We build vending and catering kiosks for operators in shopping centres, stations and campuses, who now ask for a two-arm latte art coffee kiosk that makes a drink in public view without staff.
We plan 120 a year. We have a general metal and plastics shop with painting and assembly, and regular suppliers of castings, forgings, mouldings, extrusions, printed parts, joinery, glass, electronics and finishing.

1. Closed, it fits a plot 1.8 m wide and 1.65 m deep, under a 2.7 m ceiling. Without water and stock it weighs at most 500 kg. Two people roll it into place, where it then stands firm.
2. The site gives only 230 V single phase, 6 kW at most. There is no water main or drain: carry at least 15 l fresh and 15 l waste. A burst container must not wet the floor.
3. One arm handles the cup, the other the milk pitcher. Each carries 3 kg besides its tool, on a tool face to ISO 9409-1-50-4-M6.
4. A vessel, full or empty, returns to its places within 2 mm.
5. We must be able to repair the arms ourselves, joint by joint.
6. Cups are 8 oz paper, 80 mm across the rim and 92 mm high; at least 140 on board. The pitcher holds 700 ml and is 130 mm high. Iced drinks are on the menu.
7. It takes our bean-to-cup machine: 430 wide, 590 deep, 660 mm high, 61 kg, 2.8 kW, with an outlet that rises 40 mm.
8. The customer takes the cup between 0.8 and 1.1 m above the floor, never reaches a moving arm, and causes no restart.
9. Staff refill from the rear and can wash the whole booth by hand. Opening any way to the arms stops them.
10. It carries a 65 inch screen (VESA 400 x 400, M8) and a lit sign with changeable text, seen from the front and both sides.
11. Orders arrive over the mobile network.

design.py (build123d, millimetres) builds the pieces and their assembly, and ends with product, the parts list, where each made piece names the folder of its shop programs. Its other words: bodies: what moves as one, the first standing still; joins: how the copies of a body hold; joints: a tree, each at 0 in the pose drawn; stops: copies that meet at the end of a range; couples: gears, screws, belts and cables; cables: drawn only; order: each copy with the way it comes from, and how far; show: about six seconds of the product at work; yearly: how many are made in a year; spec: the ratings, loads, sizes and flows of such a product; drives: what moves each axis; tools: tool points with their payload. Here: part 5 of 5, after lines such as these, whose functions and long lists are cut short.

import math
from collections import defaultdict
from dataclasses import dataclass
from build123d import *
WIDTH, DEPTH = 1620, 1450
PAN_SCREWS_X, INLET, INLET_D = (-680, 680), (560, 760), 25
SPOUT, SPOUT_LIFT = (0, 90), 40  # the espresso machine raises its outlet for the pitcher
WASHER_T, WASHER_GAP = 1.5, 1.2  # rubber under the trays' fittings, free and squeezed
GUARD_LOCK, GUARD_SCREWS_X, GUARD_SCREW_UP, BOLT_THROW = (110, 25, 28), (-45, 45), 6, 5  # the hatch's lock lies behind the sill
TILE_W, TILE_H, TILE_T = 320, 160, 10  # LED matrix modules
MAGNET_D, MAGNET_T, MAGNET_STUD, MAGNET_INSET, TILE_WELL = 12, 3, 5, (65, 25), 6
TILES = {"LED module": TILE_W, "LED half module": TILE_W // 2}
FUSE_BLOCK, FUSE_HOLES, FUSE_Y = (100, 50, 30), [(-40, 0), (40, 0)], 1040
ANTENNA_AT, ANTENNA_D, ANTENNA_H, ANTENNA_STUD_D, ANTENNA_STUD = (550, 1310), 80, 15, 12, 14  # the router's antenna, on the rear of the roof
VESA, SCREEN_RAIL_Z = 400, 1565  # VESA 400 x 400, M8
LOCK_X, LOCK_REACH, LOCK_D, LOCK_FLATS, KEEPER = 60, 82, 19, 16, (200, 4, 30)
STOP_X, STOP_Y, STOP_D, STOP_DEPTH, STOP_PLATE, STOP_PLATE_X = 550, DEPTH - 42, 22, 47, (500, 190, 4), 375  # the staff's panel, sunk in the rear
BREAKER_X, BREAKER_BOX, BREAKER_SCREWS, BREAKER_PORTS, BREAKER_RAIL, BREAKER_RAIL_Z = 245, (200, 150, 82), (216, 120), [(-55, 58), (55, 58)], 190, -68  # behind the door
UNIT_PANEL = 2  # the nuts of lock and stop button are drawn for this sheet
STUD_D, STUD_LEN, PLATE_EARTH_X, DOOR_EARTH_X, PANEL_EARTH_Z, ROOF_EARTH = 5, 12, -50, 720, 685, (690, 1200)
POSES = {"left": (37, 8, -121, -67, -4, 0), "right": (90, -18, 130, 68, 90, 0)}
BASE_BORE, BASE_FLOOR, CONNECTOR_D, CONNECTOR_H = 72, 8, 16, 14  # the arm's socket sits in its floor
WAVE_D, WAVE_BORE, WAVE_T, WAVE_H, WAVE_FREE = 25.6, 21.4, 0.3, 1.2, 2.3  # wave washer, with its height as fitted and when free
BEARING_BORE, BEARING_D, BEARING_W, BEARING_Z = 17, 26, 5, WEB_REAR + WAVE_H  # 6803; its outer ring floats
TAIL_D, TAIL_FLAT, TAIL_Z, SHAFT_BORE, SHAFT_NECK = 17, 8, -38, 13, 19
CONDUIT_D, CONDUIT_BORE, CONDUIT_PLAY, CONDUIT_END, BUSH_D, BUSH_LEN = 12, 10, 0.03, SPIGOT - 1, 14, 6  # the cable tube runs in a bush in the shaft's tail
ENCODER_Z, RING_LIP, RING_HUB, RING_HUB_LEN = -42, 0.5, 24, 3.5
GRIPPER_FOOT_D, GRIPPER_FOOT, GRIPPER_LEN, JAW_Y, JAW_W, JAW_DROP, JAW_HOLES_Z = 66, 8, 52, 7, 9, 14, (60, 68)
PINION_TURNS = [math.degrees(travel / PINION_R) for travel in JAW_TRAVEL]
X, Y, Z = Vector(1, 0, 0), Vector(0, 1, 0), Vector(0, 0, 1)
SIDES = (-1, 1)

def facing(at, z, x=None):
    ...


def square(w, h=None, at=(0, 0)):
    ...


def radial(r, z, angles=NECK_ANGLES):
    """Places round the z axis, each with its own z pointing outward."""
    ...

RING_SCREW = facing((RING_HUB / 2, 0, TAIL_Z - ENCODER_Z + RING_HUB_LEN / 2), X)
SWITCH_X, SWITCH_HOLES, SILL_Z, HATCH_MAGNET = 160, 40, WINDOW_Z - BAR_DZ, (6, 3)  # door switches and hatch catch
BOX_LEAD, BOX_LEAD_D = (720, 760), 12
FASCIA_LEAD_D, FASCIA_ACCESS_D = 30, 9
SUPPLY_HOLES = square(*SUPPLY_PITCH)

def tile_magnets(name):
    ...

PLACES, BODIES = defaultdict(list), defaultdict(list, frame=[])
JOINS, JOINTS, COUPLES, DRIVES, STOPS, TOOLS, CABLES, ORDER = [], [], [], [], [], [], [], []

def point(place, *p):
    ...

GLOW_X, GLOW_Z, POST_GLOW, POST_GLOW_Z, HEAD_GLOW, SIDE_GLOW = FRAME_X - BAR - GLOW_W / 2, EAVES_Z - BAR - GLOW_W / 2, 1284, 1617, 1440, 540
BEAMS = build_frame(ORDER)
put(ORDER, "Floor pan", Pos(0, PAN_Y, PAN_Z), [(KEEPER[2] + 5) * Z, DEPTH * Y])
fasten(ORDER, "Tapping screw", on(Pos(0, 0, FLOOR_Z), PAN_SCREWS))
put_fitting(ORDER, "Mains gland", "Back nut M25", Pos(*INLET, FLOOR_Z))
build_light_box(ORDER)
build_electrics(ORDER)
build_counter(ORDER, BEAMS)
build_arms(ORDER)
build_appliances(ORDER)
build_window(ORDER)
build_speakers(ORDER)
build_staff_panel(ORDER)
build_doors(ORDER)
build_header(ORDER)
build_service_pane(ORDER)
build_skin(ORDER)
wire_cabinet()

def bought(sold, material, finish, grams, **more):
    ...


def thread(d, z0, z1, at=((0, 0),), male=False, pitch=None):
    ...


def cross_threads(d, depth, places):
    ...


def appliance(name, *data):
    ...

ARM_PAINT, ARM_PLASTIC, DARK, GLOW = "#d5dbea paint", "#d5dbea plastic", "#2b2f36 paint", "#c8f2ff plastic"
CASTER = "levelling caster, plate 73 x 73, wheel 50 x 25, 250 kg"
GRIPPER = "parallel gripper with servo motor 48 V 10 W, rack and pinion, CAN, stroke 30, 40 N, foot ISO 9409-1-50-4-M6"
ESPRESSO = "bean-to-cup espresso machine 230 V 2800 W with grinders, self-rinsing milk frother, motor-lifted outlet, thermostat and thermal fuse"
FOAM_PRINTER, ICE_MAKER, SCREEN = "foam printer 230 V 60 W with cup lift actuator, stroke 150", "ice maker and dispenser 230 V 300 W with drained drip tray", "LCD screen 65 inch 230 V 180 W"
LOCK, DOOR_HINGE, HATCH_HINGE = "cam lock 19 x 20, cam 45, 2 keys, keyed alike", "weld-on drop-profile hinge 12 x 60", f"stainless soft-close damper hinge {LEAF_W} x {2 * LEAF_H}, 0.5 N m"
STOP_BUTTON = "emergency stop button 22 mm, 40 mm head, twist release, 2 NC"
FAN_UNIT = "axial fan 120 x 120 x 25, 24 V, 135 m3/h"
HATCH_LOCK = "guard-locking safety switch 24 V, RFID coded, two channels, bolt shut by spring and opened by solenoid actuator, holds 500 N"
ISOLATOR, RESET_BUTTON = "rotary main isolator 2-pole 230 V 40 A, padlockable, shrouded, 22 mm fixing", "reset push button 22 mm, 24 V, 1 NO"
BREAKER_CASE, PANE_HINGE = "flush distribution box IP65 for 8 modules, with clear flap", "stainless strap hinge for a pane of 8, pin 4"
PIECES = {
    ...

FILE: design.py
    "Wave washer": bought(f"wave spring washer for a bearing seat of {BEARING_D}, {WAVE_D} x {WAVE_BORE} x {WAVE_T}, free height {WAVE_FREE}, 40 N at {WAVE_H}", "spring steel", "blackened steel", 0.4, flexible=True),
    "Tube bush": bought(f"PTFE-lined plain bush {CONDUIT_D} x {BUSH_D} x {BUSH_LEN}", "bronze", "bronze", 2),
    "Bearing inner ring": {"bought": "BEARING 6803"},
    "Bearing outer ring": {"bought": "BEARING 6803"},
    "Sealing screw": bought("sealing button head screw M3 x 8 with an O-ring under its head", "stainless steel 304", "stainless steel", 0.6, threads=thread(3, 0, -8, male=True)),
    "Motor encoder ring": bought(f"magnetic encoder ring 36 on a set screw hub, bore {TAIL_D}, 17 bit", "steel", "blackened steel", 18, threads=cross_threads(2, (RING_HUB - TAIL_D) / 2, [RING_SCREW])),
    "Output encoder ring": bought("magnetic encoder ring 23, bore 12, absolute 19 bit", "steel", "blackened steel", 5),
    "Encoder head": bought("two-track magnetic encoder read head 3.3 V, SPI, surface mount", "PBT-GF30", "black plastic", 0.5),
    "Gripper": bought(GRIPPER, "aluminium", "aluminium", 260, threads=cross_threads(3, 7, radial(GRIPPER_FOOT_D / 2, GRIPPER_FOOT / 2, (90, 270)))),
    "Gripper pinion": bought(GRIPPER, "steel", "bright steel", 4),
    **{name: bought(GRIPPER, "steel", "bright steel", 32, threads=cross_threads(3, 8, [facing((-JAW_DROP, s * JAW_Y, z), -X) for z in JAW_HOLES_Z])) for s, name in zip(SIDES, ("First jaw", "Second jaw"))},
    "Cup": bought("paper cup 8 oz", "card", "white", 9, prop=True),
    "Pitcher": bought("milk pitcher 700 ml", "stainless steel 304", "chrome", 290),  # the maker drills the two holes in its handle
    "Caster": bought(CASTER, "aluminium", "aluminium", 560),
    "Caster wheel": bought(CASTER, "PA6", "black plastic", 55),
    "Caster foot": bought(CASTER, "steel", "blackened steel", 160),
    "Screen": bought(SCREEN, "steel", "black plastic", 16000, threads=thread(8, 0, 14, square(VESA))),
    "Screen glass": bought(SCREEN, "glass", "#d9defa plastic", 6000),
    "Espresso machine": appliance("Espresso machine", ESPRESSO, "stainless steel 304", "#b4bac8 paint", 60500),
    "Espresso spout": bought(ESPRESSO, "stainless steel 304", "chrome", 500),
    "Espresso display": bought(ESPRESSO, "glass", "black plastic", 450),
    "Cup dispenser": appliance("Cup dispenser", "paper cup dispenser 24 V 20 W, four stacks", "steel", "#3a3f4c paint", 8000),
    "Foam printer": appliance("Foam printer", FOAM_PRINTER, "steel", "#3c3c3e paint", 11000),
    "Printer lift": bought(FOAM_PRINTER, "aluminium", "dark grey paint", 400),
    "Milk dispenser": appliance("Milk dispenser", "milk and syrup dispenser 24 V 60 W with four peristaltic pumps, three syrup bottles inside and a drained drip well", "steel", "#38393e paint", 11000),
    "Ice maker": appliance("Ice maker", ICE_MAKER, "steel", "#c4ecfb paint", 21000),
    "Ice maker lid": bought(ICE_MAKER, "ABS", "dark grey plastic", 700),
    "Ice drip tray": bought(ICE_MAKER, "ABS", "dark grey plastic", 120),
    "Fridge": bought("milk fridge 20 l 230 V 70 W with thermostat, level sensor and rinsing changeover for two milk lines", "steel", "black paint", 14000),
    "Barrel": bought("water barrel 18 l with level sensor in its cap", "HDPE", "#7fb2e0 plastic", 800),
    "Water pump": bought("diaphragm water pump 24 V 40 W on a screw-down rubber foot", "steel", "black paint", 1500),
    "Water filter": bought("water filter with a screw-down foot", "PP", "white plastic", 1800),
    "Grounds bin": bought("grounds bin 40 l", "PP", "grey plastic", 1900),
    "Rinser": bought("pitcher rinser with solenoid valve 24 V", "stainless steel 304", "stainless steel", 220, threads=thread(20, 0, -40, male=True, pitch=1.5)),
    "Cup sensor": bought("optical cup sensor M20 24 V, IP67", "stainless steel 304", "stainless steel", 90, threads=thread(20, 0, -30, male=True, pitch=1.5)),
    "Drain": bought("weld-on drain with hose tail 14", "stainless steel 304", "stainless steel", 30),
    "Mains gland": bought("cable gland M25 x 1.5 for the mains cord, IP68 with an O-ring under its shoulder", "PA6", "black plastic", 20, threads=thread(INLET_D, 0, -10, male=True, pitch=1.5)),
    "Emergency stop": bought(STOP_BUTTON, "PA6", "black plastic", 14, threads=thread(STOP_D, -0.5, -13, male=True, pitch=1.5)),
    "Stop head": bought(STOP_BUTTON, "PA6", "red plastic", 14),
    "Stop nut": bought(STOP_BUTTON, "PA6", "grey plastic", 4, threads=thread(STOP_D, -UNIT_PANEL, -UNIT_PANEL - 6, pitch=1.5)),
    "Stop contacts": bought(STOP_BUTTON, "PA6", "grey plastic", 28),
    "Supply 5 V": bought("enclosed power supply 5 V 200 W, 40 A, 215 x 115 x 30", "aluminium", "aluminium", 660, threads=thread(4, 0, 4, SUPPLY_HOLES)),
    "Sealing washer": bought(f"EPDM sealing washer 20 x 28 x {WASHER_T}", "rubber EPDM", "black rubber", 0.6),
    "Pane washer": {"bought": "NYLON M4"},
    "Hatch magnet": {"bought": "MAGNET {}x{}".format(*HATCH_MAGNET)},
    "Hatch switch": bought(HATCH_LOCK, "stainless steel 304", "stainless steel", 190),
    "Hatch bolt": bought(HATCH_LOCK, "stainless steel 304", "stainless steel", 12),
    "Hatch tongue": bought("RFID coded tongue for a guard lock", "stainless steel 304", "stainless steel", 15, threads=thread(4, 0, 10)),
    "Pane hinge foot": bought(PANE_HINGE, "stainless steel 304", "stainless steel", 32),
    "Pane hinge strap": bought(PANE_HINGE, "stainless steel 304", "stainless steel", 30),
    "Hinge nut": {"bought": "ISO4032 M4", "finish": "stainless steel"},
    "Appliance washer": {"bought": "ISO7089 M6"},
    "Main isolator": bought(ISOLATOR, "PA6 V0", "grey plastic", 150),
    "Isolator handle": bought(ISOLATOR, "PA6", "red plastic", 60, threads=thread(STOP_D, -0.5, -13, male=True, pitch=1.5)),
    "Reset button": bought(RESET_BUTTON, "PA6", "blue plastic", 14, threads=thread(STOP_D, -0.5, -13, male=True, pitch=1.5)),
    "Reset contacts": bought(RESET_BUTTON, "PA6", "grey plastic", 20),
    **{name: bought(sold, "PA6", "grey plastic", 4, threads=thread(STOP_D, -UNIT_PANEL, -UNIT_PANEL - 6, pitch=1.5)) for name, sold in (("Isolator nut", ISOLATOR), ("Reset nut", RESET_BUTTON))},
    "Breaker box": bought(BREAKER_CASE, "PC-ABS V0", "light grey plastic", 280),
    "Breaker lid": bought(BREAKER_CASE, "PC V0", "clear", 130),
    "Breaker rail": bought(f"DIN rail 35 x 7.5, {BREAKER_RAIL} long", "steel", "zinc steel", 70),
    "Cable entry": bought("cable entry plate IP65 with 42 membrane grommets", "PA6 V0", "black plastic", 130),
    "Header fuses": bought("covered blade fuse block, 8 ways of 5 A", "PBT-GF30 V0", "black plastic", 110, threads=thread(4, 0, 4, FUSE_HOLES)),
    "Grommet": bought(f"rubber grommet for a hole of {FASCIA_LEAD_D}", "rubber EPDM", "black rubber", 2.5),
    "Flush pull": bought("flush pull 110 x 40, self-adhesive rim", "ABS", "dark grey plastic", 12),
    "Edge trim": bought("rubber edge trim, 590 long", "rubber EPDM", "yellow rubber", 14),
    "Door switch": bought("coded magnetic safety switch 24 V, 2 NC", "PBT-GF30", "light grey plastic", 35),
    "Door magnet": bought("coded magnet for a safety switch, self-adhesive", "PBT-GF30", "light grey plastic", 12),
    "Weld stud": bought("weld stud M5 x 12, ISO 13918 PT, steel 4.8, copper plated", "mild steel S235", "copper", 1.6, threads=thread(STUD_D, 2, STUD_LEN, male=True)),
    "Clinch stud": {"bought": f"STUD M{STUD_D}x{STUD_LEN}"},
    "Earth lug": bought("bare ring terminal 4 mm2, M5", "copper", "nickel", 1.5),
    "Earth nut": bought("serrated flange nut M5, class 8, zinc plated, DIN 6923", "steel", "zinc steel", 2.1, threads=thread(STUD_D, 0, 5)),
    "Lead gland": bought("cable gland M12 x 1.5 for the backlights' lead", "PA6", "black plastic", 4, threads=thread(BOX_LEAD_D, 0, -8, male=True, pitch=1.5)),
    "Antenna": bought("4G puck antenna IP67 with sealing pad, stud M12 x 1.5 and 4 m of low-loss coaxial lead with SMA plug", "ABS", "black plastic", 120,
                      threads=thread(ANTENNA_STUD_D, 0, -ANTENNA_STUD, male=True, pitch=1.5)),
    "DIN rail": bought("DIN rail 35 x 7.5, 800 long", "steel", "zinc steel", 290),
    **{name: bought(f"LED matrix module {w} x {TILE_H}, 5 V {w // 16} W", "PC", "#aab6ee plastic", 1.3 * w, threads=thread(3, MAGNET_T, MAGNET_T + MAGNET_STUD + 1, tile_magnets(name))) for name, w in TILES.items()},
    "Pot magnet": bought("neodymium pot magnet 12 x 3 with stud M3, holds 25 N", "neodymium magnet", "nickel", 3, threads=thread(3, 0, -MAGNET_STUD, male=True)),
    "Backlight": bought("LED backlight bar 700, 24 V 8 W, self-adhesive", "aluminium", "white", 70),
    "Post light": bought(f"LED light bar {POST_GLOW}, 24 V 13 W, self-adhesive", "PC", GLOW, 380),
    "Head light": bought(f"LED light bar {HEAD_GLOW}, 24 V 14 W, self-adhesive", "PC", GLOW, 430),
    "Side light": bought(f"LED light bar {SIDE_GLOW}, 24 V 5 W, self-adhesive", "PC", GLOW, 160),
    "Speaker": bought("voice loudspeaker 2 inch, 8 ohm, 5 W", "steel", "dark grey paint", 110),
    "Fan frame": bought(FAN_UNIT, "PBT-GF30", "black plastic", 102),
    "Fan rotor": bought(FAN_UNIT, "PBT-GF30", "black plastic", 70),
    "Fan guard": bought("wire finger guard for a fan of 120", "steel", "chrome", 40),
    "Lock barrel": bought(LOCK, "zinc", "chrome", 21, threads=thread(LOCK_D, 0, -20, male=True, pitch=1)),
    "Lock plug": bought(LOCK, "zinc", "chrome", 28),
    "Base connector": bought("keyed panel socket M16, 48 V 16 A and CAN, with flying leads", "brass", "nickel", 35, threads=thread(CONNECTOR_D, 0, -BASE_FLOOR, male=True, pitch=1.5)),
    "Lock nut": bought(LOCK, "steel", "zinc steel", 3.2, threads=thread(LOCK_D, -UNIT_PANEL, -UNIT_PANEL - 3, pitch=1)),
    "Door hinge pin": bought(DOOR_HINGE, "mild steel S235", DARK, 32),
    "Door hinge socket": bought(DOOR_HINGE, "mild steel S235", DARK, 19),
    "Hinge upper leaf": bought(HATCH_HINGE, "stainless steel 304", "chrome", 12),
    "Hinge lower leaf": bought(HATCH_HINGE, "stainless steel 304", "chrome", 9),
}
NEAR_SPOUT, UNDER_SPOUT = (-15, -32, -26, 6, 0, 0), (-29, -54, -59, -5, -14, 0)  # the right arm fetches frothed milk
MILK_PATH = [(NEAR_SPOUT, SPOUT_LIFT, 0.8), (UNDER_SPOUT, SPOUT_LIFT, 0.4), (NEAR_SPOUT, SPOUT_LIFT, 0.4), ((0,) * 6, 0, 0.8)]
PATH = [
    ((44, 5, 8, 2, 29, 0), (4, 0, -16, -15, -41, 0), 0.7),  # the cup leaves its rest
    ((77, 42, 55, 13, 59, 0), (8, -14, -38, -24, -82, 0), 0.7),  # espresso runs into the cup
    ((44, 5, 8, 2, 29, 0), (8, -14, -38, -24, -82, 0), 0.6),  # the cup comes back
    ((7, 12, 27, 38, 55, -17), (12, -24, -49, -25, -78, 35), 1),  # the cup tilts to meet the pitcher
    ((6, 8, 18, 25, 52, -11), (10, -24, -49, -25, -80, 50), 0.4),  # the pitcher rocks
    ((5, 5, 10, 12, 50, -6), (13, -23, -49, -25, -77, 55), 0.4),  # and rocks back
    ((4, 4, 3, -1, 49, 0), (11, -28, -59, -32, -79, 65), 0.5),  # it draws through the pattern
    ((-8, 21, 15, -6, 32, 0), (10, -2, -22, -19, -50, 0), 0.8),  # over the pickup tray
    ((-8, 30.1, 8.2, -21.9, 32, 0), (10, -2, -22, -19, -50, 0), 0.5),  # the cup is set down
]
SHOW = [
    {"light": True, "seconds": 0.3},
    *({"move": {"spout": lift, **{f"right J{k + 1}": q for k, q in enumerate(pose)}}, "seconds": seconds} for pose, lift, seconds in MILK_PATH),
    *({"move": {f"{side} J{k + 1}": q for side, pose in zip(POSES, poses) for k, q in enumerate(pose)}, "seconds": seconds} for *poses, seconds in PATH),
    {"move": {"left grip": PINION_TURNS[1]}, "seconds": 0.5},
    {"move": {"hatch bolt": BOLT_THROW}, "seconds": 0.2},
    {"move": {"hatch": 90}, "seconds": 0.8},
]

product = {
    "name": "Two-arm latte art coffee kiosk",
    "yearly": 120,
    "pieces": PIECES,
    "bodies": BODIES,
    "joins": JOINS,
    "joints": JOINTS,  # the arms have their whole ranges; the controllers' work space keeps them off counter, panes and appliances
    "stops": STOPS,
    "couples": COUPLES,
    # Stretched out with 3 kg on top of its tool, an arm asks 60 N m of J2 and 27 of J3. At J2 that is over the reducer's rating at 2000 rpm,
    # but within the 64 that it may carry on average, the motor's lasting 65 and the brake's 90.
    # With the pitcher's load turned outward it asks 67 of J2, over that average, and 33 of J3 and 11 of J4, over their reducers' ratings.
    # But for short moves, the controllers therefore keep 3 kg within 0.65 m of the base, and run J3 and J4 at half speed with it.
    "drives": DRIVES,
    "tools": TOOLS,
    # Mains 230 V, 26 A at most: cord, gland, isolator, 30 mA leakage breaker and branch breakers on the staff's panel, terminal strip under
    #   the cover; from there the five supplies, espresso machine, ice maker, printer, fridge and screen, each with its earth core. Earth
    #   wires on studs bond the electrical plate, frame, side panels, doors and roof.
    # 48 V 10 A, one rail an arm, which the controller limits to 8 A: supply, one pole of each of the two contactors in series, arm
    #   controller, base connector, then two wires and the CAN pair from board to board through J1 to J6, and in the left arm on to the
    #   gripper. Each driver board (7 A, 10 A peak a phase) feeds its motor by three leads and its brake by two; the head under it reads
    #   both encoder rings. CAN ends in 120 ohm at the controller, and at the gripper or the right J6 board.
    # 24 V 20 A, through twelve fuses: safety relay with hatch lock 2 A, router and cover fan 2 A, computer (speakers, screen and header
    #   data) 4 A, each arm controller's logic 2 A, PLC with cup and level sensors 2 A, and through the PLC's relays the dispensers 5 A,
    #   pump 3 A, rinser and milk rinse 2 A, roof fans 2 A, light bars 4 A and backlights 4 A.
    # 5 V 40 A, twice, under the roof: 6 mm2 to a fuse block, then a 5 A fuse and a 1.5 mm2 lead for each module; data runs through all.
    # Hatch: its spring bolt keeps it locked. The safety relay draws it only when a cup is ready, the outlets are off and both controllers
    #   report standstill, which they monitor under power until it is locked again (stop category 2).
    # Stop: the stop button, the switches of both upper doors and the service pane, and a forced hatch go in two channels to the safety
    #   relay. The controllers ramp down and close the brakes; 0.5 s later both contactors drop and the choppers empty the rails (category 1),
    #   and the PLC shuts off water, steam and both lifts. The mirror contacts are read back, and only the reset button re-arms it.
    #   The controllers stay alive on 24 V and store the turn in which each braked J6 stands.
    "cables": CABLES,
    "order": ORDER,
    "show": SHOW,
    "spec": {"size": [WIDTH, DEPTH, 2564], "grams": 500000, "volts": 230, "watts": 6000,
             "flows": [{"of": "water", "bar": 0, "in": point(drain, 0, 0, -1), "out": point(drain, 0, 0, -38), "bore": 9} for drain in PLACES["Drain"]]},
}
